Subject: Tap-off box for our busbar trunking

Hello,

We make busbar trunking for workshops and warehouses. Our installers need a plug-in tap-off box that feeds a machine from any outlet: three phases, neutral and earth, 63 A, up to 500 V AC. They often move boxes while the trunking is live, usually alone on a ladder. We expect to sell 20,000 a year at a middle price.

The box is sold empty. The installer fits eight 18 mm modules to DIN 43880 (up to 1.5 kg) on a 35 mm rail to IEC 60715. The cable, carried by the site's tray, enters through either of two M50 glands. Neutral and earth must serve two outgoing circuits on M6 lugs, 16 mm². The breakers are worked from the front with the box closed.

Whenever someone can reach the wiring or the terminals, these must be dead, and a 12 mm test finger must touch nothing live. The load is switched off first. A box must not go on or come off with its branch connected. Earth connects first and parts last. Opening the box needs a tool.

Please work to IEC 61439-6: 6 kV impulse, 10 kA with the breaker fitted, IP55, 35 °C mean and 40 °C peak.

Limits are 400 mm long, 200 mm high, 125 mm proud of the trunking, and 3 kg empty.

The trunking's casing is 108 mm high. Each long edge has a lip 3 mm thick, with 5 mm of room behind it to a depth of 25 mm. The space above and below is free. The outlet, centred on the height, takes a nose 97 × 20.6 mm and 30 mm deep. It holds five level tabs, 12 × 2 mm at 20 mm pitch, neutral lowest and earth on top. A prong 7 × 4 mm, 8 mm beyond the nose and midway between neutral and the next tab, opens the shutter.

Regards

**Design reasoning**

**What the box must survive**

- Current: 63 A in each live path.
- Weight: 2.4 kg budgeted for the empty box and 15 N of breakers, so 2.4 × 9.81 + 15 = 39 N. The tray carries the cable.
- Tipping: this weight acts about 59 mm in front of the casing, so the upper lip is pulled with 39 × 59 / 108 = 21 N.
- Mistakes: a closed box pushed on, a clamp pulled under load, a finger in an open box on live trunking.

**Making "open" mean "dead"**

1. *The cover is the isolator.* It carries four U-shaped blades that bridge a supply fork and a load fork in each pole. The alternative is a modular switch-disconnector in line with the breakers. It takes four more 18 mm modules on the rail, and its supply terminals stay live in the open box. The load is off before opening, so the blades need no arc chute.

2. *The hinge stands beside the contacts.* The forks lie 34 and 63 mm from the hinge axis, and the hand pulls 342 mm from it. Eight forks with two leaves each, pressed with 30 N at a greased friction of 0.2, drag with 16 × 30 × 0.2 = 96 N. At the hand this is 48 × (34 + 63) / 342 = 14 N. With the hinge at the cable end, the hand would feel over 80 N. The price is a slow opening: the supply gap reaches 5.5 mm only at 25°.

3. *Live forks stay covered.* A shield sleeves the whole contact housing and admits the blades through 3.6 mm slots. The fork tips lie over 6 mm beyond a 12 mm finger's reach. A hood on the blade carrier overlaps the shield's collar up to 25°.

**Carrying 63 A through a swinging contact**

4. *Sections.* The blade is 2 mm copper with 10 mm prongs: 63 / 20 = 3.2 A/mm². A fork is two leaves of 12 × 1.2 mm: 63 / 28.8 = 2.2 A/mm². The 16 mm² leads carry 3.9 A/mm². Contacts are silvered. Supply jaw and fork are one CuCr1Zr strip, and the leads are welded on, so the live paths have no bolted joint ahead of the breaker.

5. *Contact force comes from steel.* A U-shaped spring, 0.5 × 6 mm, sits in the hollows behind each pair of crests. Its 7.1 mm legs are overbent by 7°, which gives 0.87 mm. With EI = 11,900 N·mm² and an 8.8 mm back, F = 11,900 × 0.87 / (7.1³/3 + 7.1² × 8.8/2) = 30 N per leaf.

6. *Earth leads.* Its jaw's crest lies 20 mm behind the casing's face and the live ones 15 mm, so earth makes 5 mm earlier and parts last.

**Holding on, and refusing to let go**

7. *Ledges carry, claws hold.* Four rigid ledges straddle the casing, so they take the weight before anything is latched. Two clamps near the plug and a steady bracket near the cable end then slide in, each with 3.7 mm of claw behind the lip. A detent keeps each slide open or shut, which leaves both hands free.

8. *The cover locks the clamps.* Posts in the shut cover press a 5 mm slider through a keyhole in each clamp. When the cover reaches about 15°, a spring has lifted the slider 23 mm. Its 2.8 mm neck then lies in the keyhole and fits the slot, so the clamp can move. The blades are by then over 6 mm from the load forks. An open clamp in turn blocks the slider, so the cover cannot shut.

9. *A closed box held straight cannot be plugged on.* Each shut clamp has a toe that meets the casing 22 mm before home, while the live jaws are still in front of its face.

**Fitting modules and M50 glands into the envelope**

10. *Depth follows from the breakers.* The rail's front stands at 30.5 mm. Adding 73.5 mm for the handles and a 2 mm flap gives 106 mm; the flap's tab reaches 112 mm.

11. *The glands set the bottom wall.* An M50 nut is 69 mm over its corners. The wall runs down beside the casing to 8 mm behind its face, which gives the nuts room without a deeper box.

12. *Terminals.* Two equal copper bars have three M6 ways each. One earth way takes the internal lead and two are free. All three neutral ways are free: one from the breaker and two outgoing.

13. *Plastic, not sheet steel.* The shell has about 0.2 m² of wall. In 1.2 mm steel it would weigh 1.9 kg against some 0.65 kg in plastic, which takes the box to about 3.6 kg. Flame-retardant PC-ABS also insulates. Walls are 3 mm in the base and 2.5 mm in the cover.

**Keeping a bowed cover tight**

14. *Thick, soft foam.* Contact drag and the interlock springs bow the cover between its screws and its hinge by an estimated 0.95 mm, still to be tested. A 6 mm seal in a 3.6 mm gap is squeezed 40 %, and 24 % at the bow. At the hinge the cover's edge is bevelled so that it rides onto the foam, and the squeeze falls from 40 to 13 % across that edge. Two ribs, 1.8 × 29 mm, run the cover's length to limit the bow.

15. *Other openings.* The nose seal is also 6 mm squeezed to 3.6. The flap seal goes from 3 to 2 mm. O-rings seal the sliders and the cover screws.

**Making it at 20,000 a year**

- Base, cover, surround (PC-ABS V0) and flap (clear PC V0): injection moulded, with draft, cored posts and slides for the side openings. The surround is ultrasonically welded behind the cover, so its ledges need no undercuts, and it traps the flap's pivots.
- Clamps, bracket, sliders, housing and shield (PA6-GF30 V0): injection moulded. The carrier is moulded over the blades, which it keys through holes.
- Blades and bars: blanked, tumbled and silvered; the prongs are ground to a 20° bevel.
- Leaves: progressive die, welded in pairs. Backing springs: blanked and formed in hard stainless strip. Interlock springs: coiled from stainless wire.
- Keepers: stamped from 3 mm galvanised steel. Rail: punched and roll-formed.
- Seals: die-cut from foam sheet.
- Bought: M6 screws, nuts and conical washers (six each), 17 thread-forming screws, two M4 cover screws with inserts, O-rings, washers, E-clips, hinge pins and the rail's bonding parts.

**Order of assembly**

1. Weld and plate the leaf pairs, weld on the leads, push on the springs and grease the crests.
2. Clinch the nut into the rail. Mould the carrier over the blades.
3. Lay seal and flap in the surround and weld on the cover. Add carrier and captive screws.
4. Fit inserts and seals to the base, then the slides and keepers from behind.
5. Drop in O-rings, washers, springs and sliders, and clip the sliders behind the keepers.
6. Insert housing and contact sets, lay the leads, and screw down the shield.
7. Fit rail, nuts, bars and earth lead.
8. Pin the cover on. Test continuity, isolation, earth and dielectric strength.

**Check against the brief**

- Length 400 mm: met, 351.5. Height 200 mm: met, 174, or 183 with the clamps out. Depth 125 mm: met, 112 at the tab.
- Mass 3 kg: 2.4 budgeted, to be weighed.
- Eight modules worked from the front: met; 150 × 46 mm slot behind a flap.
- Two M50 entries, and M6 ways for two circuits: met.
- Dead when reachable: missed with the cover ajar. The load forks part only at about 5°, when the cover's lip has moved 30 mm, so a 12 mm finger gets in while the terminals are live. Before release the base needs a fence inside the cover's edge that keeps the finger out until the forks have parted, checked with a test finger. At the cable end it must rise at least 30 - 12 = 18 mm above the seam. Its root and its corners have still to be worked out, as the gland nuts come within 8 mm of the seam and the cover's ribs and screw towers stand in its way.
- Test finger: met on the drawing for the open box, and for the shut one with blanks in unused ways, but missed with the cover ajar; to be confirmed by test.
- No plugging or unplugging while connected: met by interlock and toe with the box held straight. The toes sit beside the plug, so it must still be worked out from the nose's play whether a tilted closed box can reach the tabs. If it can, a toe is needed nearer the plug.
- Earth first and last: 5 mm ahead with the box held straight, not yet shown for a tilted one. Neutral sits 80 mm below earth, so a tilt of 5 / 80, or 3.6°, uses this up. Before release the nose's play and the tabs' depth in the outlet must be measured. If the tilt can come near 3.6°, the live jaws must be set back, as the earth jaw's tips are already within 3 mm of the nose's floor.
- Opening needs a tool: met, two screws.
- Moved by one person on a ladder: not yet shown. The five jaws resist the pull with 5 × 2 × 30 × 0.2 = 60 N, which must be tried with one hand.
- 63 A at 40 °C: to be tested; estimated rise 22 K with a breaker.
- 500 V: creepage distances still to be worked out.
- 6 kV, 10 kA and IP55: to be tested.
- Middle price: not costed; parts and tools must be priced before release.

Weak spots, accepted unless marked open:

- The contacts depend on their grease. Dry, they would bend the cover and stall the prongs on their bevels. Open: an endurance test must show how many operations the grease lasts, and so when to renew it.
- Tall breaker handles (73 mm) have only 0.5 mm to the flap. Open: the tolerances from rail to flap must be summed. If they use this up, the cover's front moves out, for which 13 mm of depth is left.
- The flap is hinged at its lower edge, so its own weight keeps it open. Hinged at the top, it would have to be held up, and on a ladder this takes the hand that should hold on. The price is that it stays open until someone shuts it, and until then the box is not IP55. Open: the buyer must be asked whether this will do; if not, the flap needs a closing spring.
- The open cover sweeps 342 mm past the hinge.
- Contacts can be changed only with the box off the trunking.

The model does not yet have the fence or a toe nearer the plug, and its live jaws are not set back.

design.py (build123d, millimetres) builds the pieces and their assembly, and ends with product, the parts list, where each made piece names the folder of its shop programs. Its other words: bodies: what moves as one, the first standing still; joins: how the copies of a body hold; joints: a tree, each at 0 in the pose drawn; after: joints that move first; holds_by: the pair that keeps a setting, or hand, or load; stops: copies that meet at the end of a range; followers: pushed along until they touch; springs: their two ends; order: each copy with the way it comes from, and how far; show: about six seconds of the product at work; stands: false if it is held, hung or bolted down; mounted: what a wall, door or bench holds; along: threaded on before the wire is fixed; part_of: the larger machine; limbs: a latch, tab or flap that bends as part of its piece; carries: the load of its use; yearly: how many are made in a year; spec: the ratings, loads, sizes and flows of such a product; tools: tool points with their payload; harnesses: wires and cables with their ends, holds and runs, cut to length. Part 1 of 2:

FILE: design.py
"""Plug-in tap-off box for busbar trunking: 63 A, 3L + N + PE, eight modules, isolated by opening the cover."""
from functools import cache
from math import cos, radians, sin, tan

from build123d import *

# The housings share one frame: X along the trunking, Y up, Z out from the trunking's face.

# Box
FRONT, SEAM, BACK = 106, 74, 12
LEFT, RIGHT, HALF = -168.5, 162, 80  # the cover's outline at the seam
WALL, TUB_DRAFT, SHELL, LEAN = 3, 1, 2.5, 2.5  # wall and draft of the base, and of the cover
RIM, RIM_TOP, RIM_FOOT, RIM_OUT = SEAM - 0.3, SEAM + 1, SEAM - 5, 2
TUB = -0.7  # the tub's outside, from the seam's outline
ROOF = FRONT - SHELL
FLOOR = BACK + WALL
EDGE_R, CORNER_X, CORNER_Y, CORNER_STEP = 9, -151.5, 61.5, 0.8
LIP_X, HOLLOW_X = -174, -160.5
SCREWS = [(-157, 70), (-157, -70)]
SCREW_SEAT, RING_SEAT, TOWER_ROOF, SCREW_LIFT = 101.5, 0.8, 99, 9.1
POST, POST_TOP = (-166.4, -151, 64, 77.9), SEAM - 10
CHEEK_X, CHEEK_Z, CHEEK_R, CHEEK_RIBS = 117.5, 52, 44, 15
CHEEK_IN, CHEEK_EDGE, CROWN = 82.4, 84.2, 87
DOT_CENTRE, DOT_MIRROR, DOT_STEP = -279.5, -7, 4
DOT_ROWS = [(123, 15), (117, 12), (111, 7)]  # radius, count
HINGE_X, HINGE_Z, LUG_R, LUG_T, LUGS, KNUCKLE = 168, 94, 6.3, 2.6, (68, 62.4, 42.7), (44.2, 60.9)
KNUCKLE_R, PIN_HOLE, PIN_PLAY = 4.2, 2.97, 3.25  # for 3 mm grooved pins
PAD_Y, PAD_Z, PAD_PITCH = 38, 98.3, 8.6
CORD, SQUEEZED = 3, 2  # seals of soft foam (20 kPa), free and fitted
COVER_FOAM, COVER_SEAT = 6, SEAM - 3.6  # thick enough to follow the cover, which the contacts' drag bows
LONG_RIB, RAMP, RAMP_RISE = 1.8, 2, 1.6  # the cover's ribs from screws to hinge, and the bevel of its edge there
NOSE_FOAM, NOSE_LEDGE = 6, 3.6  # thick enough to take up the claws' play

# Window and flap: surround and flap are drawn with the pivots up and fitted turned round, so that the flap's weight keeps it open
WINDOW_X, WINDOW_Y, FLAP_GAP, FLAP_T = 83.8, 51, 0.5, 2
PIVOT_Y, PIVOT_Z, PIVOT_D = 45.3, 100.8, 5
TRAY, TRAY_WALL, TRAY_FLOOR = (-86.5, 86.5, -56, 53), 2.2, 88
LAND_X, LAND_Y, LAND_R = 82.2, 33, 5  # the flap seal's middle line
TRAY_WELL = (-79.3, 79.3, -30.1, 30.1)
FLAP_SEAT = TRAY_FLOOR - 1.5
FLAP_RIM = FLAP_SEAT + SQUEEZED
POCKET_X, POCKET_Y, CATCH_X, CATCH_Y, CATCH_ROOT, CATCH_TIP = 24, -41.3, 18.5, -49, 90, 112
CATCH_RIB, SEAL_EYE, SEAL_EYE_Z, SEAL_NOTCH = 9, 2.5, 108.5, 4.5
DIRECTOR, FLASH_TRAP = 0.5, 0.55  # the ridge that starts the surround's weld, and the rebate that takes its melt
SLOT_X, SLOT_Y, SLOT_LEAD, MASK_Z = 75, 23, 1.1, 75  # modular devices: window 46, shoulders 44 and handles 73 in front of the rail
ROW_END = 72  # of 8 x 18; the slot swings 0.7 clear of it

# DIN rail: top hat 35 x 7.5 x 1, trough 27
RAIL_Z, RAIL_FROM, RAIL_TO, RAIL_T, RAIL_R = 23, -90, 78, 1, 0.8
RAIL_PATH = [(-17.5, 7), (-13, 7), (-13, 0.5), (13, 0.5), (13, 7), (17.5, 7)]
RAIL_SCREW, RAIL_EARTH = 58.5, -83
RAIL_HOLES = [(x, 4.2) for x in (-RAIL_SCREW, -25, 25, RAIL_SCREW, 66, 73)] + [(RAIL_EARTH, 5.4)]
RAIL_SLOTS = [(x, 0, 4.5, 1.8) for x in (-50, 50)] + [(x, y, 1.8, 3.4) for x in (-RAIL_SCREW, RAIL_SCREW, 73) for y in (-7.5, 7.5)]

# Left end: the flange, the feet, and two knock-outs in the bottom wall
FLANGE_Y, FLANGE = 67.5, [(-166, 56), (-172, 55.5), (-177, 47), (-174, 47), (-170.6, 53), (-166, 53)]
FOOT_Y = 49
GLANDS, GLAND_Z, GLAND_HOLE, SKIN, SCORE = (-111, -39), 32, 50.5, 1.3, 0.4  # gland hole M50; the skin breaks along its score
WELL, WELL_Z = (-150, 0, -HALF - TUB, -55), -8  # room to turn the glands' nuts, 69 over the corners

# Clamps and bracket: three slides that latch behind the lips of a casing 108 high
CASING, CASING_LIP = 54.3, 3
LEDGES, LEDGE_Z = (-165, 120), -12  # they straddle the casing and carry the box
CLAMP_X, CLAMP_W, CLAMP_T, CLAMP_TOP, CLAMP_LIFT, CLAW, TOE = 75, 25, 6, 87, 4.5, 4, -22
CLAMP_PLAY = 0.15  # in its guide, and behind the lip
CLAMP_Z, CLAW_Z = BACK - CLAMP_PLAY, -CASING_LIP - CLAMP_PLAY
DETENT_T, DETENT_Y, DETENT_ROOT, DETENT = 1.7, 60.7, 77, 1  # a spring arm and its nose
STOP_X, STOP_Y = -8.5, 74
KEEPER_Z, KEEPER_T, KEEPER_Y, KEEPER_H, KEEPER_W = CLAMP_Z - CLAMP_T - CLAMP_PLAY, 3, 62, 15, 47
KEEPER_FIX = [(-17.5, 67), (17.5, 67)]
GUIDE_T, GUIDE_TOP = 3.2, 81.5
BRACKET_X, BRACKET_W, BRACKET_Y, BRACKET_T, BRACKET_Z = -119, 68, 77.3, 2.2, (23, 28)
TONGUES, BRACKET_POCKETS = [(-22, -5), (18, 34)], (-13, 15)
LATCHES = [(CLAMP_X, 1), (CLAMP_X, -1), (BRACKET_X, 1)]  # place and side
KEEPER_SCREWS = [(x + dx, side * y) for x, side in LATCHES for dx, y in KEEPER_FIX]

# Interlock: the shut cover pushes a slider through the keyhole of each clamp
LOCK_Y, LOCK_D, LOCK_NECK, LOCK_STEM, LOCK_TRAVEL, LOCK_TOP = 68, 5, 2.8, 10, 23, 67
LOCKS, PUSH_X = [(CLAMP_X, LOCK_Y), (CLAMP_X, -LOCK_Y)], CLAMP_X + 4
LOCK_BOSS, LOCK_WASHER, LOCK_CORD, LOCK_GLAND = FLOOR + 3, 1, 2, 2.6
LOCK_SHOULDER, LOCK_GROOVE = BACK + 0.5 - LOCK_TRAVEL, KEEPER_Z - KEEPER_T - LOCK_TRAVEL
LOCK_SPRING_D, LOCK_WIRE, LOCK_FITTED, LOCK_FREE = 9.6, 0.8, 18, 58
LOCK_COLLAR = LOCK_BOSS + LOCK_WASHER + LOCK_FITTED

# Isolator and plug
PITCH = 20
POLES, EARTH_Y = [-40 + PITCH * k for k in range(4)], 40  # N, L3, L2, L1
SUPPLY_X, LOAD_X = 134, 105
NOSE, NOSE_END, NOSE_FLOOR, DECK, DECK_END = (123.7, 144.3, -48.5, 48.5), -30, -27, FLOOR + 3, 156.5
BLADE_T, PRONG, BLADE_Z, BLADE_KEY, BEVEL, BEVEL_ANGLE = 2, 10, (70, 88, 98.5), 3, 0.6, 20  # the outlet's tabs are as thick
LEAF_T, LEAF_W, LEAF_R, REACH, FLANK, FLARE, FLARE_ANGLE = 1.2, 12, 2, 23, 4, 4.5, 22
JAW_ROOT, FORK_ROOT, EAR, EAR_TOP = 8, 52, 10, 37
EARTH_ROOT = DECK + EAR_TOP - FORK_ROOT  # a load fork turned round: it stands 5 ahead of the other jaws
CLIP_T, CLIP_R, CLIP_W = 0.5, 2, 6
CLIP_PATH = [(-2, -4), (0, -3.46), (7.1, -4.4), (7.1, 4.4), (0, 3.46), (-2, 4)]
CELL_X, CELL_Y, FORK_GUIDE = 8.1, 8.7, 4.05  # from a fork's middle to its cell's walls, and to the ribs that centre it
LOW, HIGH = NOSE[2], POLES[-1] + CELL_Y + 2.4
BLOCK, SHAFT = (SUPPLY_X - 12.3, SUPPLY_X + 12.3, LOW, NOSE[3]), (92.6, 145, LOW, HIGH)  # round the ears; round the forks
GUARD_X, DUCT_X, DUCT_TOP, SHIELD_TOP, COLLAR_TOP, SLOT = 79.5, 96, 58, 87, 97, 3.6
HOOD_Z, CARRIER_TOP, CARRIER_SEAT = 60, 100.5, 92
HOUSING_SCREWS, HOUSING_SEAT = [(104, -56), (104, 38.5), (152.5, -30), (152.5, 30)], DECK + 3.5
CARRIER_SCREWS = [(120, LOW - 7.5), (120, HIGH + 7.5)]
PILOT, CLEAR, BOSS = 2.9, 4, 7.5  # for 3.5 mm thread-forming screws
LEAD_CLIPS, LEAD_Y = (45, -15, -65), 36  # holds of the earth lead

# Earth and neutral bars for the load cable, three ways each for a lug M6; the earth bar is screwed to the rail
BARS, BAR_Z, BAR_T, BAR_W, BAR_END = [(RAIL_EARTH, 0), (-89, 50)], RAIL_Z + RAIL_T, 2, 20, 6
BAR_FIX, BAR_WAYS, LUG_HOLE, NUT_H = (0, -66), (-16, -33, -50), 6.4, 5.2
WAYS = [(x + dx, y) for x, y in BARS for dx in BAR_WAYS]
BAR_SCREWS = [(x + dx, y) for x, y in BARS for dx in BAR_FIX][1:]

ADD, CUT = Mode.ADD, Mode.SUBTRACT


def level(x, y, z0, z1):
    return Plane((x, y, z0), (1, 0, 0), (0, 0, z1 - z0))


def pad(x0, x1, y0, y1, z0, z1, draft=0.0, r=0.0, mode=ADD):
    """A rectangle at z0, drawn to z1 and narrowing by its draft."""
    with BuildSketch(level((x0 + x1) / 2, (y0 + y1) / 2, z0, z1)) as plan:
        RectangleRounded(abs(x1 - x0), abs(y1 - y0), r) if r else Rectangle(abs(x1 - x0), abs(y1 - y0))
    return extrude(plan.sketch, abs(z1 - z0), taper=draft, mode=mode)


def pegs(points, d, z0, z1, draft=0.0, mode=ADD):
    """Round bosses or holes, d across at z0."""
    with BuildSketch(*[level(x, y, z0, z1) for x, y in points]) as plan:
        Circle(d / 2)
    return extrude(plan.sketch, abs(z1 - z0), taper=draft, mode=mode)


def prism(plane, points, depth, draft=0.0, mode=ADD):
    with BuildSketch(plane) as plan:
        Polygon(*points, align=None)
    face = plan.sketch.face()
    return extrude(face if face.normal_at().dot(plane.z_dir) * depth > 0 else -face, abs(depth), taper=draft, mode=mode)


def strip(plane, path, t, r, width):
    """Sheet t thick, bent along its middle line with inside radius r."""
    with BuildSketch(plane) as section:
        with BuildLine():
            FilletPolyline(*path, radius=r + t / 2)
        trace(line_width=t)
    return extrude(section.sketch, width, dir=plane.z_dir)


def grown(box, by):
    return box[0] - by, box[1] + by, box[2] - by, box[3] + by


def seam(by):
    return grown((LEFT, RIGHT, -HALF, HALF), by)


def land(by):
    return grown((-LAND_X, LAND_X, -LAND_Y, LAND_Y), by)


def ring(box, width, r, z0, z1, mode=ADD):
    """A frame inside the box, with outside corners of radius r."""
    with BuildPart(mode=Mode.PRIVATE) as frame:
        pad(*box, z0, z1, r=r)
        pad(*grown(box, -width), z0, z1, r=max(r - width, 0), mode=CUT)
    return add(frame.part, mode=mode)


def dots(points, z):
    with Locations([(x, y, z - 0.5) for x, y in points]):
        Sphere(2.4, arc_size1=30, align=(Align.CENTER, Align.CENTER, Align.MIN))


def both(points):
    return [(x, s * y) for x, y in points for s in (1, -1)]


def bottom_wall(z):
    return -HALF - TUB + (RIM - z) * tan(radians(TUB_DRAFT))


def flange(section):
    with BuildPart() as hood:
        prism(Plane.XZ.offset(-FLANGE_Y), section, 2 * FLANGE_Y)
        with BuildSketch():
            Polygon((-160, -FLANGE_Y), (-160, FLANGE_Y), (FLANGE[2][0], FLANGE_Y - 0.4), (FLANGE[2][0], 0.4 - FLANGE_Y), align=None)
            fillet(vertices().group_by(Axis.X)[0], 5)
        extrude(amount=SEAM, mode=Mode.INTERSECT)
    return hood.part


def tub(inset):
    with BuildPart() as body:
        pad(*seam(TUB - inset), RIM, BACK + inset, TUB_DRAFT, 4.5 - inset)
        pad(*grown(WELL, -inset), RIM, WELL_Z + inset, TUB_DRAFT, 4.5 - inset)
    return body.part


@cache
def make_base():
    outside, room = tub(0), tub(WALL)
    with BuildPart() as base:
        add(outside)
        pad(*seam(RIM_OUT), RIM_TOP, RIM_FOOT, 0.6, 4.5)
        # hinge block: six lugs and the dotted pad between them
        for _, y in both([(0, y) for y in LUGS]):
            lug = (RIGHT + 0.7, HINGE_X + LUG_R + 0.2, y - LUG_T / 2 - 0.1, y + LUG_T / 2 + 0.1)
            with BuildPart():
                pad(*lug, RIM_TOP, HINGE_Z + LUG_R, 0.5)
                fillet(faces().sort_by(Axis.Z)[-1].edges().filter_by(Axis.Y), 5)
            with BuildPart():  # its web runs down the end wall
                root = RIGHT - WALL
                pad(root, *lug[1:], RIM_TOP, BACK, 0.5)
                prism(Plane.XZ.offset(-HALF), [(root, RIM_TOP), (lug[1], RIM_TOP), (lug[1], RIM_FOOT), (root, BACK)], 2 * HALF, mode=Mode.INTERSECT)
        with BuildPart():
            pad(RIGHT + 0.7, HINGE_X + 5.5, -PAD_Y, PAD_Y, RIM_TOP, PAD_Z, 0.6)
            pad(RIGHT + 3, HINGE_X + 9, -PAD_Y - 2, PAD_Y + 2, RIM_TOP, PAD_Z - SHELL, 0.8, mode=CUT)
        dots([(HINGE_X, PAD_PITCH * k) for k in range(-4, 5)], PAD_Z)
        for side in (1, -1):
            with Locations(Plane.XZ * Pos(HINGE_X, HINGE_Z, side * 55)):
                Cylinder(PIN_HOLE / 2, 30, mode=CUT)
        # rim, and its seal groove
        pad(*seam(0.7), RIM, RIM_TOP + 1, r=3.2, mode=CUT)
        ring(seam(0.7), CORD + 0.2, 3.2, COVER_SEAT, RIM, CUT)
        add(room, mode=CUT)
        # corner posts, cored from the back, and the bosses for the inserts on them
        for side in (1, -1):
            x0, x1, y0, y1 = POST
            pad(x0, x1, side * y0, side * y1, FLOOR - 1, POST_TOP, 0.5, 3)
            pad(x0 + 2.5, x1 - 2.2, side * (y0 + 2.2), side * (y1 - 2.5), BACK - 1, POST_TOP - SHELL, 0.5, 1, CUT)
        pegs(SCREWS, 10, POST_TOP, SEAM, 0.5)
        pegs(SCREWS, 5, SEAM, POST_TOP, mode=CUT)
        # flange, feet, ledges, knock-outs
        add(flange(FLANGE))
        for side in (1, -1):
            pad(LEFT + 2, LEFT + 18, side * FOOT_Y - 1.5, side * FOOT_Y + 1.5, BACK + 0.5, 0, 1)
            for x in LEDGES:
                with BuildPart():
                    pad(x - 1.3, x + 1.3, side * CASING, side * (CASING + 11), BACK, LEDGE_Z, 0.5)
                    chamfer(faces().sort_by(Axis.Z)[0].edges().filter_by(Axis.X), 3)
        for x in GLANDS:
            wall = Plane((x, bottom_wall(GLAND_Z), GLAND_Z), (1, 0, 0), (0, cos(radians(TUB_DRAFT)), sin(radians(TUB_DRAFT))))
            r, skin, score = GLAND_HOLE / 2, WALL - SKIN, WALL - SCORE
            with BuildSketch(wall.rotated((-90, 0, 0))):
                Polygon((0, 0), (r, 0), (r, -score), (r - 0.3, -score), (r - 1.2, -skin), (0, -skin), align=None)
            revolve(axis=Axis(wall.origin, wall.z_dir), mode=CUT)
        for x in LEAD_CLIPS:  # prongs that grip the earth lead
            for way in (1, -1):
                pad(x - 3, x + 3, LEAD_Y + way * 3.4, LEAD_Y + way * 5.4, FLOOR, FLOOR + 8, 0.6)
        # rail seats and the two spare bosses
        seats = [(-RAIL_SCREW, 0), (RAIL_SCREW, 0), (0, -23), (0, 23)]
        pegs(seats, BOSS, FLOOR, RAIL_Z, 1)
        for x, y in seats:
            pad(x - 0.9, x + 0.9, y - (12 if x else 7), y + (12 if x else 7), FLOOR, RAIL_Z if x else RAIL_Z - 3, 1)
        pegs(seats, PILOT, RAIL_Z, FLOOR - 1, mode=CUT)
        # seats of the bars, with their nut traps
        pegs(BAR_SCREWS, BOSS, FLOOR, BAR_Z, 1)
        pegs(BAR_SCREWS, PILOT, BAR_Z, FLOOR, mode=CUT)
        pegs(WAYS, 15.2, FLOOR, BAR_Z, 0.6)
        with BuildSketch(*[level(x, y, BAR_Z, 0) for x, y in WAYS]):
            RegularPolygon(5.2, 6, major_radius=False)
        extrude(amount=NUT_H + 0.1, taper=0.6, mode=CUT)
        pegs(WAYS, 7.5, BAR_Z, FLOOR - 0.5, 0.6, CUT)
        # collar round the plug nose, with a ledge for its seal
        pad(*grown(NOSE, 4.8), BACK, NOSE_LEDGE, 0.5, 4.8)
        pad(*grown(NOSE, 1.6), NOSE_LEDGE, 0, 0.6, 1.6)
        pad(*grown(NOSE, 0.25), FLOOR, 0, 0.5, mode=CUT)
        pegs(HOUSING_SCREWS, BOSS, BACK, NOSE_LEDGE, 1)
        pegs(HOUSING_SCREWS, PILOT, FLOOR, NOSE_LEDGE + 1.3, mode=CUT)
        # seat of the steady bracket
        for (x0, x1), z in (((-BRACKET_W / 2, BRACKET_W / 2), BRACKET_Z[0]), *[(tongue, BRACKET_Z[1]) for tongue in TONGUES]):
            pad(BRACKET_X + x0 - 0.4, BRACKET_X + x1 + 0.4, BRACKET_Y - 0.3, HALF + 2, BACK - 1, z + 0.3, 0.6, mode=CUT)
        # guides of the three slides, each with a stop and with two notches for the detent
        for x, side in LATCHES:
            inner, top = CLAMP_W / 2 + 0.2, GUIDE_TOP if x == CLAMP_X else BRACKET_Y - 0.4
            for way in (1, -1):
                pad(x + way * inner, x + way * (inner + GUIDE_T), side * (CASING + 0.5), side * top, BACK, KEEPER_Z, 1, 0.8)
            pad(x + side * STOP_X - 1.2, x + side * STOP_X + 1.2, side * (STOP_Y - 5), side * STOP_Y, BACK, KEEPER_Z + 0.3, 0.6)
        pegs(KEEPER_SCREWS, BOSS, BACK, KEEPER_Z, 1)
        pegs(KEEPER_SCREWS, BOSS, FLOOR, FLOOR + 3.5, 1)
        pegs(KEEPER_SCREWS, PILOT, KEEPER_Z, KEEPER_Z + 11, mode=CUT)
        with BuildSketch(*[level(x + side * (CLAMP_W / 2 + 0.15), side * (DETENT_Y + lift), KEEPER_Z, BACK) for x, side in LATCHES for lift in (0, CLAMP_LIFT)]):
            RegularPolygon(DETENT + 0.45, 4)
        extrude(amount=BACK - KEEPER_Z, taper=1, mode=CUT)
        # towers that guide the interlock sliders, each over a gland for a greased O-ring
        with BuildPart():
            pegs(LOCKS, LOCK_STEM + 5.2, FLOOR, LOCK_TOP - 2, 0.5)
            for x, y in LOCKS:
                pad(x - 6.8, x + 6.8, y, y / LOCK_Y * (HALF - 3), FLOOR, LOCK_TOP - 2, 0.5)
                pad(x - 4.6, x + 4.6, y, y / LOCK_Y * HALF, LOCK_TOP, LOCK_BOSS, 0.5, mode=CUT)
            pegs(LOCKS, LOCK_STEM + 1.2, LOCK_TOP - 2, LOCK_BOSS, 0.5, CUT)
        pegs(LOCKS, LOCK_D + 1.7 * LOCK_CORD, LOCK_BOSS, LOCK_BOSS - LOCK_GLAND, mode=CUT)
        pegs(LOCKS, LOCK_D + 0.4, LOCK_BOSS, BACK, mode=CUT)
    return base.part


def lid(inset):
    """The cover's plain form, that far under its outside."""
    with BuildPart() as body:
        pad(*seam(-inset), SEAM, FRONT - inset, LEAN)
        fillet(body.faces().sort_by(Axis.Z)[-1].edges().filter_by(Axis.X), EDGE_R - inset)
        if inset < 2:
            ends = [body.faces().sort_by(Axis.X)[k] for k in (0, -1)]
            fillet([e for f in ends for e in f.edges() if e.center().Z > SEAM + 1], 2.5 - inset)
    return body.part


def under_cheek(mode):
    return pad(0, 200, 60, CHEEK_IN + 0.7, 0, RIM_TOP + 0.5, 0.5, mode=mode)


def cheek():
    """The domed disc that reaches back over the base."""
    front, foot = CHEEK_Z + CHEEK_R, HALF - 1.7
    with BuildPart() as disc:
        with BuildSketch(Plane.XY.offset(CHEEK_Z)):
            with BuildLine():
                Polyline((CHEEK_X, CROWN), (CHEEK_X, foot), (CHEEK_X + CHEEK_R, foot), (CHEEK_X + CHEEK_R, CHEEK_EDGE))
                TangentArc((CHEEK_X, CROWN), (CHEEK_X + CHEEK_R, CHEEK_EDGE), tangent=(1, 0))
            make_face()
        revolve(axis=Axis((CHEEK_X, 0, CHEEK_Z), (0, 1, 0)))
        pad(CHEEK_X, RIGHT - 0.7, foot - 0.7, CHEEK_EDGE - 0.1, CHEEK_Z, front + 0.2, 1)
        under_cheek(CUT)
        with BuildPart(mode=CUT):  # coring between disc and skirt
            with BuildSketch(Plane.XZ):
                with Locations((CHEEK_X, CHEEK_Z)):
                    Circle(CHEEK_R - 2)
                Polygon((CHEEK_X, SEAM), (RIGHT - 4, SEAM), (RIGHT - 5, front - 2.2), (CHEEK_X, front - 2.2), align=None)
            extrude(amount=-CROWN)
            pad(0, 200, HALF, CHEEK_IN + 0.04, RIM_TOP + 0.5, front, 0.5, mode=Mode.INTERSECT)
            for k in range(-1, 3):  # ribs
                rib = CHEEK_X + CHEEK_RIBS * (k - 0.3)
                pad(rib - 1.1, rib + 1.1, foot, CROWN, front, SEAM, 0.6, mode=CUT)
    return disc.part


def grip():
    """Three arcs of dots at each end of the front."""
    angles = [(r, radians(DOT_STEP * (k - (n - 1) / 2))) for r, n in DOT_ROWS for k in range(n)]
    left = [(DOT_CENTRE + r * cos(a), r * sin(a)) for r, a in angles]
    return left + [(2 * DOT_MIRROR - x, y) for x, y in left]


@cache
def make_cover():
    outside, stepped, inside, disc = lid(0), lid(CORNER_STEP), lid(SHELL), cheek()
    with BuildPart() as cover:
        add(outside)
        with BuildPart(mode=CUT):  # screw corners
            for side in (1, -1):
                pad(LIP_X - 5, CORNER_X, side * CORNER_Y, side * (HALF + 5), FRONT + 1, SEAM, 1)
            add(stepped, mode=CUT)
        with BuildPart(mode=CUT):  # the room inside, less the finger hollow's wall, the screw towers, webs for the posts and the long ribs
            add(inside)
            pad(LIP_X, HOLLOW_X + 2.9, -CORNER_Y - 2, CORNER_Y + 2, ROOF, SEAM, 0.8, mode=CUT)
            pegs(SCREWS, 13.5, FRONT, TOWER_ROOF, 1, CUT)
            pegs(SCREWS, 10, FRONT, SEAM, 0.5, CUT)
            for side in (1, -1):
                pad(PUSH_X - 1.2, PUSH_X + 1.2, side * HALF, side * LOCK_Y, ROOF + 1, SEAM + 2, 0.5, mode=CUT)
                pad(SCREWS[0][0], RIGHT, side * LOCK_Y - LONG_RIB / 2, side * LOCK_Y + LONG_RIB / 2, ROOF + 1, SEAM + 0.5, 0.5, mode=CUT)
        for _, y in LOCKS:  # ribbed posts that push the interlock sliders
            pad(PUSH_X - 7, PUSH_X + 7, y - 1.2, y + 1.2, ROOF + 1, LOCK_TOP, 0.5)
            pad(PUSH_X - 1.2, PUSH_X + 1.2, y - 5.5, y + 5.5, ROOF + 1, LOCK_TOP, 0.5)
        with BuildPart():  # finger lip
            pad(LIP_X, HOLLOW_X + 3, -CORNER_Y + 0.3, CORNER_Y - 0.3, ROOF, FRONT, r=4)
            fillet(faces().sort_by(Axis.Z)[-1].edges(), 1)
        prism(Plane.YZ.offset(LEFT - 1), [(-60.6, SEAM + SHELL), (60.6, SEAM + SHELL), (60.6, ROOF), (-60.6, ROOF)], HOLLOW_X - LEFT + 1, 1, CUT)
        pegs(SCREWS, 8.6, FRONT, SCREW_SEAT, 1, CUT)
        pegs(SCREWS, 6.4, SCREW_SEAT, SCREW_SEAT - RING_SEAT, mode=CUT)  # for the O-ring under the head
        pegs(SCREWS, 4.3, SCREW_SEAT, TOWER_ROOF, mode=CUT)
        pegs(SCREWS, 6.6, SEAM, TOWER_ROOF, 0.5, CUT)
        add([disc, disc.mirror(Plane.XZ)])
        # hinge knuckles
        for y in (KNUCKLE[0], -KNUCKLE[1]):
            face, width = Plane.XZ.offset(-y), KNUCKLE[0] - KNUCKLE[1]
            prism(face, [(RIGHT - 2, SEAM), (RIGHT, SEAM), (RIGHT + 0.3, HINGE_Z - 2), (HINGE_X - 2, HINGE_Z - 2), (HINGE_X - 2, HINGE_Z + 2), (RIGHT - 2, HINGE_Z + 2)], width)
            with BuildSketch(face):
                with Locations((HINGE_X, HINGE_Z)):
                    Circle(KNUCKLE_R)
            extrude(amount=width)
            with Locations(face * Pos(HINGE_X, HINGE_Z, width / 2)):
                Cylinder(PIN_PLAY / 2, -width, mode=CUT)
        prism(Plane.XZ.offset(4 - HALF), [(RIGHT - RAMP, SEAM), (RIGHT + RAMP, SEAM), (RIGHT + RAMP, SEAM + 2 * RAMP_RISE)], 2 * HALF - 8, mode=CUT)  # this edge rides onto the seal
        # window, the eye for a sealing wire over the catch, the label field, the grips
        pad(-WINDOW_X, WINDOW_X, -WINDOW_Y, WINDOW_Y, FRONT, ROOF, r=1, mode=CUT)
        pad(-SEAL_NOTCH, SEAL_NOTCH, WINDOW_Y + 1.3, WINDOW_Y + 4.8, FRONT, ROOF, mode=CUT)
        pad(-23, 23, -69, -57, FRONT, FRONT - 0.3, r=1, mode=CUT)
        dots(grip(), FRONT)
        # seat of the surround, bosses and ribs for the blade carrier
        ring(grown((*TRAY[:2], -TRAY[3], -TRAY[2]), TRAY_WALL + 1.4), 1.3, 4.6, ROOF, ROOF - 1.5)
        pegs(CARRIER_SCREWS, BOSS, ROOF, CARRIER_SEAT, 1)
        pegs(CARRIER_SCREWS, PILOT, CARRIER_SEAT, ROOF - 0.5, mode=CUT)
        for x in (LOAD_X, SUPPLY_X):
            pad(x - 0.75, x + 0.75, LOW, HIGH, ROOF, CARRIER_TOP + 0.05, 1)
    return cover.part


@cache
def make_surround(as_moulded=False):
    """The window's tray. It is welded behind the cover, which then holds the flap's pivots and is the ledge for its catch"""
    with BuildPart() as tray:
        pad(*grown(TRAY, TRAY_WALL), ROOF, TRAY_FLOOR - 3, 1, 3.2)
        pad(*grown(TRAY_WELL, TRAY_WALL), TRAY_FLOOR - 3, MASK_Z, 2, 4.2)
        pad(*TRAY, ROOF, TRAY_FLOOR, 1, 1, CUT)
        pad(*TRAY_WELL, TRAY_FLOOR, MASK_Z + SHELL, 2, 2.1, CUT)
        ring(land(CORD / 2 + 0.1), CORD + 0.2, LAND_R + CORD / 2, FLAP_SEAT, TRAY_FLOOR, CUT)
        pad(-SLOT_X, SLOT_X, -SLOT_Y, SLOT_Y, MASK_Z, MASK_Z + SHELL, mode=CUT)
        pad(*grown((-SLOT_X, SLOT_X, -SLOT_Y, SLOT_Y), SLOT_LEAD), MASK_Z, MASK_Z + SLOT_LEAD, 45, mode=CUT)  # lead-in for the devices' fronts
        if as_moulded:  # the energy director melts into the flash trap until the rim seats on the cover
            ring(grown(TRAY, TRAY_WALL), FLASH_TRAP, 3.2, ROOF, ROOF - FLASH_TRAP, CUT)
            with BuildPart():
                pad(*grown(TRAY, 1.6), ROOF, ROOF + DIRECTOR, 40, 2.6)
                pad(*grown(TRAY, 1), ROOF + DIRECTOR, ROOF, 40, 2, CUT)
        for side in (1, -1):
            pad(side * SLOT_X, side * (SLOT_X - 0.6), -1.5, 1.5, MASK_Z + SLOT_LEAD, MASK_Z + SHELL)
            pad(side * (WINDOW_X - 0.1), side * (TRAY[1] + 1), PIVOT_Y - 5.5, PIVOT_Y + 5.5, TRAY_FLOOR, ROOF, 0.6)
            with BuildSketch(Plane.YZ.offset(side * (WINDOW_X - 1))):  # pivot cradle
                with Locations((PIVOT_Y, PIVOT_Z + 2)):
                    SlotCenterToCenter(4, PIVOT_D + 0.3, rotation=90)
            extrude(amount=side * (TRAY[1] - WINDOW_X + 1), mode=CUT)
    return tray.part


@cache
def make_flap():
    x, y = WINDOW_X - FLAP_GAP, WINDOW_Y - FLAP_GAP
    under = FRONT - FLAP_T
    with BuildPart() as flap:
        pad(-x, x, -y, y, PIVOT_Z, FRONT, 1)
        fillet(flap.faces().sort_by(Axis.Z)[-1].edges().sort_by(Axis.Y)[-1], y - PIVOT_Y - 0.1)
        with BuildPart(mode=CUT):
            pad(*grown((-x, x, -y, y), -FLAP_T), PIVOT_Z, under, 1)
            fillet(faces().sort_by(Axis.Z)[-1].edges().sort_by(Axis.Y)[-1], y - PIVOT_Y - FLAP_T - 0.1)
        with BuildPart():  # side skirts
            pad(-x, x, -y, y, PIVOT_Z, FLAP_RIM, 0.6)
            pad(-x + FLAP_T - 0.15, x - FLAP_T + 0.15, -y - 1, y + 1, FLAP_RIM, PIVOT_Z, 0.6, mode=CUT)
            prism(Plane.YZ.offset(-x), [(y, PIVOT_Z), (PIVOT_Y + 2, PIVOT_Z - 4), (LAND_Y, FLAP_RIM), (-LAND_Y, FLAP_RIM), (2 - y, PIVOT_Z - 4), (-y, PIVOT_Z)], 2 * x, mode=Mode.INTERSECT)
        with BuildPart():  # sealing rim
            pad(*land(0.95), under, FLAP_RIM, 0.6, LAND_R + 1)
            pad(*land(-1.2), FLAP_RIM, under, 0.6, LAND_R - 1.2, CUT)
        for side in (1, -1):
            with Locations(Plane.YZ * Pos(PIVOT_Y, PIVOT_Z, side * (x + 1.2))):
                Cylinder(PIVOT_D / 2, 3.4)
        # finger pocket and spring catch; the barb reaches 0.8 behind the cover's edge
        pad(-POCKET_X - 1.9, POCKET_X + 1.9, -y, POCKET_Y + 1.9, PIVOT_Z, CATCH_ROOT - 1.5, 1, 1)
        pad(-POCKET_X - 1.9, POCKET_X + 1.9, -y + 1, POCKET_Y + 1.9, PIVOT_Z, under, r=1)
        pad(-POCKET_X, POCKET_X, -y - 8, POCKET_Y, FRONT, CATCH_ROOT, 1, 4, CUT)
        for rib in (-CATCH_RIB, CATCH_RIB):  # they stop the catch before it is overbent
            pad(rib - 0.8, rib + 0.8, CATCH_Y + 2.2, POCKET_Y + 1, CATCH_ROOT, FRONT - 0.5, 0.6)
        barb = -WINDOW_Y - 0.8
        with BuildPart():
            prism(Plane.YZ.offset(-CATCH_X), [(CATCH_Y + 0.7, CATCH_ROOT), (CATCH_Y + 0.45, CATCH_TIP), (CATCH_Y - 1, CATCH_TIP), (CATCH_Y - 1.1, ROOF - 0.1),
                                             (barb, ROOF - 0.1), (barb, ROOF - 0.6), (CATCH_Y - 0.75, ROOF - 5.5), (CATCH_Y - 0.6, CATCH_ROOT)], 2 * CATCH_X)
            pad(-CATCH_X, CATCH_X, -y - 5, POCKET_Y, CATCH_ROOT, CATCH_TIP, 0.6, mode=Mode.INTERSECT)
            pad(-SEAL_NOTCH, SEAL_NOTCH, -y - 5, CATCH_Y - 1.05, CATCH_ROOT, ROOF, 0.6, mode=CUT)  # the sealing wire passes here
        pad(-POCKET_X - 3, POCKET_X + 3, -y - 1, CATCH_Y - 0.6, CATCH_ROOT - 1.5, CATCH_ROOT, mode=CUT)
        with Locations(Plane.XZ * Pos(0, SEAL_EYE_Z, -CATCH_Y)):  # eye for a sealing wire
            Cylinder(SEAL_EYE / 2, 4, mode=CUT)
    return flap.part


COVER_SEAL = (seam(0.6), 3.1)  # outline, corner radius
FLAP_SEAL = (land(CORD / 2), LAND_R + CORD / 2)
NOSE_SEAL = (grown(NOSE, 1.65 + CORD), 1.65 + CORD)


def make_seal(box, r, thick=CORD):
    with BuildPart() as seal:
        ring(box, CORD, r, 0, thick)
    return seal.part


def latch(top):
    """A slide whose claw goes behind the casing's lip. A detent holds it shut or open; while it is shut, its toe keeps the box off the trunking."""
    half, rear, stem, tip = CLAMP_W / 2, CLAMP_Z - CLAMP_T, KEEPER_Y - CLAMP_LIFT, CASING - CLAW
    with BuildPart() as slide:
        pad(-half, half, CASING + 0.3, top, CLAMP_Z, rear, 1)
        nose = [(half - 0.5, 1.75), (half + DETENT, 0.25)]
        prism(Plane.XY.offset(CLAMP_Z), [(x, DETENT_Y - dy) for x, dy in nose] + [(x, DETENT_Y + dy) for x, dy in nose[::-1]], -CLAMP_T, 1)
        with BuildPart():  # claw and toe
            prism(Plane.YZ.offset(-half), [(CASING + 0.3, CLAMP_Z), (CASING + 0.15, CLAW_Z), (tip + 1.5, CLAW_Z), (tip, CLAW_Z - 0.8),
                                          (tip + 0.2, TOE), (stem - 0.3, TOE), (stem, rear), (stem, CLAMP_Z)], CLAMP_W)
            pad(-half, half, 40, top, CLAMP_Z, TOE, 1, mode=Mode.INTERSECT)
            for way in (1, -1):
                pad(way * 1.1, way * 9.8, 40, CASING + 0.5, TOE, CLAW_Z - 3.5, 0.6, mode=CUT)
        # slits that free the detent's arm, the stop's slot, a coring and the keyhole
        slit = half - DETENT_T - 1.7
        pad(slit, half - DETENT_T, stem + 0.1, DETENT_ROOT, rear, CLAMP_Z, 0.6, 0.6, CUT)
        pad(slit, half + 2, stem + 0.1, DETENT_Y - 1.8, rear, CLAMP_Z, 0.6, 0.6, CUT)
        pad(STOP_X - 1.5, STOP_X + 1.5, stem + 3, STOP_Y + 0.06, rear, CLAMP_Z, 0.6, mode=CUT)
        pad(4.7, slit - 2.2, stem + 2, STOP_Y - 2.5, rear, CLAMP_Z - SHELL, 1, mode=CUT)
        pegs([(0, LOCK_Y)], LOCK_D + 0.6, rear, CLAMP_Z, 0.6, CUT)
        pad(-LOCK_NECK / 2 - 0.25, LOCK_NECK / 2 + 0.25, LOCK_Y - CLAMP_LIFT - 2, LOCK_Y, rear, CLAMP_Z, 0.6, 1.2, CUT)
    return slide.part


@cache
def make_clamp():
    half, rear, body = CLAMP_W / 2, CLAMP_Z - CLAMP_T, latch(CLAMP_TOP)
    with BuildPart() as clamp:
        add(body)
        pad(0.1 - half, half - 0.1, CLAMP_TOP - 3, CLAMP_TOP - 0.1, rear, rear - 4, 1)
        pad(-5, 5, STOP_Y, CLAMP_TOP - 5.5, rear, CLAMP_Z, 0.6, 1.5, CUT)
        pegs([(0, CLAMP_TOP - 5.7)], 2.6, rear, CLAMP_Z, 0.6, CUT)
        for way in (1, -1):
            pad(way * 7, way * 10, DETENT_ROOT + 2, CLAMP_TOP - 4, rear, CLAMP_Z - SHELL, 1, mode=CUT)
    return clamp.part


@cache
def make_bracket():
    """The cable end's latch; its head lies in the top wall."""
    half, top, body = BRACKET_W / 2, BRACKET_Y + BRACKET_T, latch(BRACKET_Y + 1)
    with BuildPart() as bracket:
        add(body)
        pad(-half, half, BRACKET_Y, top, CLAMP_Z, CLAMP_Z - CLAMP_T, 0.6)
        pad(-half, half, BRACKET_Y, top, CLAMP_Z, BRACKET_Z[0], 0.6)
        for x0, x1 in TONGUES:
            pad(x0, x1, BRACKET_Y, top, CLAMP_Z, BRACKET_Z[1], 0.6)
        pad(-5, 5, LOCK_Y + 5, BRACKET_Y - 0.3, CLAMP_Z - CLAMP_T, CLAMP_Z - SHELL, 1, mode=CUT)  # coring
        for x in BRACKET_POCKETS:
            prism(Plane.XZ.offset(-top), [(x - 4.5, 13), (x + 4.5, 13), (x + 4.5, 20), (x - 4.5, 20)], 1.2, mode=CUT)
    return bracket.part


KEEPER_HOLES = [((x, y - KEEPER_Y), CLEAR) for x, y in KEEPER_FIX] + [((0, LOCK_Y - KEEPER_Y), LOCK_D + 0.4)]


def make_keeper():
    with BuildPart() as keeper:
        pad(-KEEPER_W / 2, KEEPER_W / 2, 0, KEEPER_H, 0, KEEPER_T, r=2)
        for place, d in KEEPER_HOLES:
            pegs([place], d, 0, KEEPER_T, mode=CUT)
    return keeper.part


def make_slider():
    """At 15 degrees of the cover, with 6 mm between blades and load forks, its spring has brought its neck into the clamp's keyhole."""
    r, neck, foot, tip = LOCK_D / 2, LOCK_NECK / 2, LOCK_GROOVE + KEEPER_T - 0.2, LOCK_GROOVE - 3
    with BuildPart() as slider:
        with BuildSketch(Plane.XZ):
            Polygon((0, tip), (r - 0.6, tip), (r, tip + 1), (r, LOCK_GROOVE - 0.75), (2, LOCK_GROOVE - 0.75), (2, LOCK_GROOVE), (r, LOCK_GROOVE),
                    (r, foot - 0.5), (neck, foot), (neck, LOCK_SHOULDER), (r - 0.2, LOCK_SHOULDER), (r, LOCK_SHOULDER + 0.6), (r, LOCK_COLLAR), (0, LOCK_COLLAR), align=None)
        revolve(axis=Axis.Z)
        for z in (LOCK_COLLAR, LOCK_TOP - 2):
            pegs([(0, 0)], LOCK_STEM, z, z + 2)
        with BuildPart():  # cross-ribbed stem
            for a, b in ((1.1, LOCK_STEM), (LOCK_STEM, 1.1)):
                pad(-a, a, -b, b, LOCK_COLLAR, LOCK_TOP)
            pegs([(0, 0)], LOCK_STEM, LOCK_COLLAR, LOCK_TOP, mode=Mode.INTERSECT)
    return slider.part


def make_rail():
    with BuildPart() as rail:
        strip(Plane.YZ.offset(RAIL_FROM), RAIL_PATH, RAIL_T, RAIL_R, RAIL_TO - RAIL_FROM)
        with BuildSketch():
            for x, d in RAIL_HOLES:
                with Locations((x, 0)):
                    Circle(d / 2)
            for x, y, length, width in RAIL_SLOTS:
                with Locations((x, y)):
                    RectangleRounded(length, width, 0.5)
        extrude(amount=RAIL_T, mode=CUT)
    return rail.part


def cell(y):
    return max(y - CELL_Y, LOW + 2.2), min(y + CELL_Y, NOSE[3] - 2.2)


def fork_guides(x, y, z0, z1):
    """Two ribs that run from z0 to z1, up or down, and centre a fork's mouth."""
    side = [(FORK_GUIDE, z0), (FORK_GUIDE + 0.15, z0 + 0.8 * (z1 - z0)), (FORK_GUIDE + 1.2, z1)]
    with BuildPart(mode=Mode.PRIVATE) as ribs:
        pad(x - 5.8, x - 3.8, *cell(y), z0, z1, 0.6)
        prism(Plane.YZ.offset(x - 6), [(y + d, z) for d, z in side] + [(y - d, z) for d, z in side[::-1]], 2.4, mode=CUT)
    return add(ribs.part)


@cache
def make_housing():
    """Five pockets run down into the nose."""
    with BuildPart() as housing:
        pad(*NOSE, FLOOR, NOSE_END, 0.5)
        chamfer(housing.faces().sort_by(Axis.Z)[0].edges(), 1.2)
        pad(SUPPLY_X - 3.5, SUPPLY_X + 3.5, POLES[0] + 8, POLES[0] + 12, NOSE_END, NOSE_END - 8, 2)  # prong: keys the nose and opens the outlet's shutter
        pad(GUARD_X - 0.5, DECK_END, HOUSING_SCREWS[0][1] - 4.5, HOUSING_SCREWS[1][1] + 4.5, FLOOR, DECK, r=3)
        pad(BLOCK[0] - 3, DECK_END, 0, BLOCK[3] + 3, FLOOR, DECK, r=3)
        pad(*BLOCK, DECK, EAR_TOP, 0.5)
        pad(DUCT_X, LOAD_X + EAR + 2.3, LOW, HIGH, DECK, EAR_TOP, 0.5)
        for y in POLES:
            pad(DUCT_X - 1, LOAD_X + CELL_X, *cell(y), EAR_TOP, DECK, 0.5, mode=CUT)
            pad(LOAD_X - EAR - 2.2, LOAD_X - EAR + 4, y - 3.3, y + 3.3, DECK, DECK + 3, 1)
        for y in POLES + [EARTH_Y]:
            pad(SUPPLY_X - CELL_X, SUPPLY_X + CELL_X, *cell(y), EAR_TOP, NOSE_FLOOR, 0.5, mode=CUT)
            fork_guides(SUPPLY_X, y, NOSE_FLOOR, JAW_ROOT - 16)
            mouth = (SUPPLY_X - 6.5, SUPPLY_X + 6.5, y - 1.4, y + 1.4)  # for the outlet's tabs, 2 x 12
            pad(*mouth, NOSE_END, NOSE_FLOOR, mode=CUT)
            pad(*grown(mouth, 1.2), NOSE_END, NOSE_END + 1.2, 45, mode=CUT)
        for x, y in [(SUPPLY_X, EARTH_Y)] + [(x, y) for x in (SUPPLY_X, LOAD_X) for y in POLES]:
            pad(x - EAR - 0.3, x + EAR + 0.3, y - LEAF_T - 0.3, y + LEAF_T + 0.3, EAR_TOP, DECK, 0.5, mode=CUT)
        pad(BLOCK[0] - 1, SUPPLY_X, EARTH_Y - 3.5, BLOCK[3] + 1, EAR_TOP, DECK + 3, 0.5, mode=CUT)  # the earth lead leaves here
        pegs(HOUSING_SCREWS, CLEAR, FLOOR, DECK, mode=CUT)
    return housing.part


SLEEVE = (GUARD_X + 2.4, BLOCK[1] + 0.2, LOW - 0.2, HIGH + 0.2)  # the shield's inside, at its foot
FEED_GATE = (SLEEVE[0], DUCT_X - 2, HIGH - 1, HIGH + 4, DECK, DUCT_TOP - SHELL)
EARTH_GATE = (BLOCK[0] - 4, SUPPLY_X - 4, EARTH_Y - 2.5, BLOCK[3] + 4, DECK, EAR_TOP - 5)
SWING = (BLOCK[0], SUPPLY_X - CELL_X + 1)  # the supply prongs swing through a wall here


@cache
def make_shield():
    """A sleeve over the whole housing, so that no seam near copper lies open. It traps leaves and springs, roofs the leads and lets only the blades in."""
    outer, roof = grown(SLEEVE, 2.4), SHIELD_TOP - 3
    with BuildPart() as shield:
        pad(outer[0], BLOCK[1] + 2.4, *outer[2:], DECK, EAR_TOP + SHELL, 0.5)
        pad(*grown(BLOCK, 2.4)[:2], outer[2], BLOCK[3] + 2.4, DECK, EAR_TOP + SHELL, 0.5)
        pad(GUARD_X, DUCT_X + 2.4, *outer[2:], DECK, DUCT_TOP, 0.5)
        pad(*SHAFT, EAR_TOP, COLLAR_TOP, 0.5)
        pad(GUARD_X, GUARD_X + 2.8, *outer[2:], DECK, MASK_Z - 0.5, 0.5)  # the wall beside the breaker slot
        pad(ROW_END, GUARD_X + 1, SLOT_Y, SLOT_Y + 2.2, DECK, RAIL_Z + 22, 0.5)  # end stop for the row of devices
        (x, y0), (_, y1), _, (_, y2) = HOUSING_SCREWS
        pad(x - 6, x + 6, y0 - 4.5, y1 + 4.5, DECK, HOUSING_SEAT, r=3)
        pad(SUPPLY_X, DECK_END, -y2 - 5, y2 + 5, DECK, HOUSING_SEAT, r=3)
        pegs(HOUSING_SCREWS, CLEAR, DECK, HOUSING_SEAT, mode=CUT)
        for room in (SLEEVE, grown(BLOCK, 0.2)):
            pad(*room, DECK, EAR_TOP + 0.15, 0.5, mode=CUT)
        for room in ((SLEEVE[0], DUCT_X, *SLEEVE[2:], DECK, DUCT_TOP - SHELL), FEED_GATE, EARTH_GATE):
            pad(*room, 0.5, mode=CUT)
        pad(*grown(SHAFT, -2.4), COLLAR_TOP, SHIELD_TOP, 0.5, mode=CUT)
        for y in POLES:
            for x0, x1 in ((DUCT_X - 1, LOAD_X + CELL_X), (LOAD_X + EAR + 0.4, SUPPLY_X - EAR - 0.8), (SUPPLY_X - CELL_X - 0.4, SUPPLY_X + CELL_X)):
                pad(x0, x1, *cell(y), EAR_TOP, roof, 0.5, mode=CUT)
            funnel = [(SLOT / 2, roof), (SLOT / 2, SHIELD_TOP - 1.4), (SLOT / 2 + 1.4, SHIELD_TOP)]
            for x, start in ((LOAD_X, DUCT_X - 0.6), (SUPPLY_X, SWING[0])):
                fork_guides(x, y, roof, FORK_ROOT + 16)
                prism(Plane.YZ.offset(start), [(y + d, z) for d, z in funnel] + [(y - d, z) for d, z in funnel[::-1]], x + PRONG / 2 + 1 - start, mode=CUT)
            pad(*SWING, y - SLOT / 2, y + SLOT / 2, roof, BLADE_Z[0] + 2, 0.6, mode=CUT)
    return shield.part


BLADE = (LOAD_X - PRONG / 2, SUPPLY_X + PRONG / 2)
BLADE_OUTLINE = [(BLADE[0], BLADE_Z[2]), (BLADE[0], BLADE_Z[0]), (BLADE[0] + PRONG, BLADE_Z[0]), (BLADE[0] + PRONG, BLADE_Z[1]),
                 (BLADE[1] - PRONG, BLADE_Z[1]), (BLADE[1] - PRONG, BLADE_Z[0]), (BLADE[1], BLADE_Z[0]), (BLADE[1], BLADE_Z[2])]
BLADE_KEYS = [(x, BLADE_Z[2] - 5) for x in (LOAD_X, SUPPLY_X)]
BLADES = [Plane((0, y + BLADE_T / 2, 0), (1, 0, 0), (0, -1, 0)).location for y in POLES]
DIE_R = 0.5  # corners of punched outlines


@cache
def make_blade():
    """A bridge with two bevelled prongs."""
    tip, run = BLADE_Z[0], BEVEL / tan(radians(BEVEL_ANGLE))
    with BuildPart() as blade:
        with BuildSketch() as plan:
            Polygon(*BLADE_OUTLINE, align=None)
            fillet(plan.vertices(), DIE_R)
        extrude(amount=BLADE_T)
        pegs(BLADE_KEYS, BLADE_KEY, 0, BLADE_T, mode=CUT)
        for face, edge in ((0, BEVEL), (BLADE_T, BLADE_T - BEVEL)):
            prism(Plane.YZ.offset(BLADE[0]), [(tip, face), (tip + run, face), (tip, edge)], BLADE[1] - BLADE[0], mode=CUT)
    return blade.part


@cache
def make_carrier():
    """Moulded over the blades. Its hood overlaps the shield's collar until they are far from the supply forks."""
    under, blade = CARRIER_TOP - SHELL, make_blade()
    outer, inner = grown(SHAFT, 3.3), grown(SHAFT, 1.2)
    with BuildPart() as carrier:
        pad(outer[0], SHAFT[1], *outer[2:], CARRIER_TOP, HOOD_Z, 0.5)
        pegs(CARRIER_SCREWS, 12, CARRIER_TOP, CARRIER_SEAT - 3, 1)
        pad(inner[0], outer[1], *inner[2:], HOOD_Z, under, 0.5, mode=CUT)
        pegs(CARRIER_SCREWS, BOSS + 0.3, CARRIER_TOP, CARRIER_SEAT, 1.5, CUT)
        pegs(CARRIER_SCREWS, CLEAR, CARRIER_SEAT - 3, CARRIER_SEAT, mode=CUT)
        for y in POLES:
            pad(*grown((*BLADE, y - BLADE_T / 2, y + BLADE_T / 2), 2), under, BLADE_Z[1], 0.6, 1)
        add([place * blade for place in BLADES], mode=CUT)
    return carrier.part


def lyre(root, way):
    """A leaf's middle line from its root: it stands off, comes in to a crest that bears on the blade, and flares."""
    a = radians(FLARE_ANGLE)
    crest = (BLADE_T + LEAF_T) / 2 - (LEAF_R + LEAF_T / 2) * (1 / cos(a) - 1)
    steps = [(0, LEAF_T / 2), (REACH - FLANK, crest + FLANK * tan(a)), (REACH, crest), (REACH + FLARE * cos(a), crest + FLARE * sin(a))]
    return [(root + way * along, off) for along, off in steps]


SUPPLY_PATH, FINGER_PATH = lyre(JAW_ROOT, -1)[::-1] + lyre(FORK_ROOT, 1), [(DECK, LEAF_T / 2)] + lyre(FORK_ROOT, 1)


def make_leaf(path):
    """Two are welded back to back: supply links give a jaw and a fork in one, contact fingers a load fork or the earth jaw.
    The crests get a film of PFPE contact grease at assembly."""
    with BuildPart() as leaf:
        strip(Plane.YZ.offset(-LEAF_W / 2), path, LEAF_T, LEAF_R, LEAF_W)
        pad(-EAR, EAR, DECK, EAR_TOP, 0, LEAF_T)
    return leaf.part


BAR_OUTLINE = (BAR_FIX[1] - BAR_END, BAR_END, -BAR_W / 2, BAR_W / 2)
BAR_HOLES = [(x, CLEAR + 0.3) for x in BAR_FIX] + [(x, LUG_HOLE) for x in BAR_WAYS]


def make_bar():
    with BuildPart() as bar:
        pad(*BAR_OUTLINE, 0, BAR_T, r=2)
        for x, d in BAR_HOLES:
            pegs([(x, 0)], d, 0, BAR_T, mode=CUT)
    return bar.part


def make_backing_spring():
    """Drawn as it sits."""
    with BuildPart() as clip:
        strip(Plane.XZ.offset(-CLIP_W / 2), CLIP_PATH, CLIP_T, CLIP_R, CLIP_W)
    return clip.part


def make_tube(outer, inner, z0, z1):
    with BuildPart() as tube:
        pegs([(0, 0)], outer, z0, z1)
        pegs([(0, 0)], inner, z0, z1, mode=CUT)
    return tube.part


def make_pan_screw(d, length, head, high, point=0.0):
    with BuildPart() as screw:
        pegs([(0, 0)], head, 0, high)
        fillet(screw.edges().sort_by(Axis.Z)[-1], high * 0.55)
        pegs([(0, 0)], d, 0, point - length)
        if point:
            pegs([(0, 0)], d, point - length, -length, 26)
        for a, b in ((0.28, 0.06), (0.06, 0.28)):
            pad(-a * head, a * head, -b * head, b * head, high, high * 0.35, mode=CUT)
    return screw.part


def make_cap_screw(d, length, head, key):
    with BuildPart() as screw:
        pegs([(0, 0)], head, 0, d)
        pegs([(0, 0)], d, 0, -length)
        with BuildSketch(Plane.XY.offset(d)):
            RegularPolygon(key / 2, 6, major_radius=False)
        extrude(amount=-d * 0.55, mode=CUT)
    return screw.part


def make_nut(d, flats, high):
    with BuildPart() as nut:
        with BuildSketch():
            RegularPolygon(flats / 2, 6, major_radius=False)
            Circle(d / 2, mode=CUT)
        extrude(amount=high)
    return nut.part


def make_clinch_nut():
    with BuildPart() as nut:
        pegs([(0, 0)], 7.9, 0, 2)
        pegs([(0, 0)], 5.4, 0, -0.9)
        pegs([(0, 0)], 4, -0.9, 2, mode=CUT)
    return nut.part


def make_e_clip(groove, outer, t):
    with BuildPart() as clip:
        add(make_tube(outer, groove, 0, t))
        pad(0, outer, -0.42 * groove, 0.42 * groove, 0, t, mode=CUT)
    return clip.part

def make_pin(d, length):
    with BuildPart() as pin:
        pegs([(0, 0)], d, 0, length)
        chamfer(pin.edges().filter_by(GeomType.CIRCLE), d / 10)
    return pin.part


BOX = Pos(0, 0, CROWN) * Rot(90, 0, 0)
OUT, UP, ALONG, IN, DOWN, LEFTWARD = [0, -1, 0], [0, 0, 1], [1, 0, 0], [0, 1, 0], [0, 0, -1], [-1, 0, 0]
LUG, SPRING_WASHER, BOND_WASHER = 1.5, 1.5, 1.2  # thicknesses under the terminal screws and the bonding screw


def at(x, y, z):
    return [x, -z, CROWN + y]


def put(x, y, z, axis=(0, 0, 1), across=None):
    return BOX * Plane((x, y, z), across or ((0, 1, 0) if axis[0] else (1, 0, 0)), axis).location


# pairs of leaves, and the crests of their forks
SUPPLY_PAIRS = [put(SUPPLY_X, y, 0, (0, -1, 0)) for y in POLES]
FINGER_PAIRS = [put(LOAD_X, y, 0, (0, -1, 0)) for y in POLES] + [put(SUPPLY_X, EARTH_Y, EARTH_ROOT + FORK_ROOT, (0, 1, 0))]
CRESTS = [pair * Pos(0, JAW_ROOT - REACH, 0) for pair in SUPPLY_PAIRS] + [pair * Pos(0, FORK_ROOT + REACH, 0) for pair in SUPPLY_PAIRS + FINGER_PAIRS]
BOLTS = [put(x, y, BAR_Z + BAR_T + (LUG if k == 0 else 0)) for k, (x, y) in enumerate(WAYS)]  # the first way holds the earth lead
LONG_SCREWS = [put(x, y, CARRIER_SEAT - 3, (0, 0, -1)) for x, y in CARRIER_SCREWS] + [put(x, y, KEEPER_Z - KEEPER_T, (0, 0, -1)) for x, y in KEEPER_SCREWS]
SHORT_SCREWS = [put(x, 0, RAIL_Z + RAIL_T) for x in (-RAIL_SCREW, RAIL_SCREW)] + [put(x, y, BAR_Z + BAR_T) for x, y in BAR_SCREWS]

if __name__ == "__main__":
    link, finger, clip, bar = make_leaf(SUPPLY_PATH), make_leaf(FINGER_PATH), make_backing_spring(), make_bar()
    housing_screw, long_screw, short_screw = (make_pan_screw(3.5, length, 6.6, 2.9, 2.8) for length in (16, 13, 9.5))
    cover_screw, slider = make_pan_screw(4, 35, 8, 3.1), make_slider()
    bolt, nut, keeper, pin = make_cap_screw(6, 12, 10, 5), make_nut(6, 10, NUT_H), make_keeper(), make_pin(3, 28)
    assembly = Compound(children=[
        BOX * make_base(),  # Base-1
        BOX * make_cover(),  # Cover-1
        put(0, 0, 0, across=(-1, 0, 0)) * make_surround(),  # Surround-1
        put(0, 0, 0, across=(-1, 0, 0)) * make_flap(),  # Flap-1
        put(0, 0, COVER_SEAT) * make_seal(*COVER_SEAL, COVER_FOAM),  # Cover seal-1
        put(0, 0, FLAP_SEAT) * make_seal(*FLAP_SEAL),  # Flap seal-1
        put(0, 0, NOSE_LEDGE - NOSE_FOAM) * make_seal(*NOSE_SEAL, NOSE_FOAM),  # Nose seal-1
        *[put(CLAMP_X, 0, 0, across=(s, 0, 0)) * make_clamp() for s in (1, -1)],  # Clamp
        put(BRACKET_X, 0, 0) * make_bracket(),  # Steady bracket-1
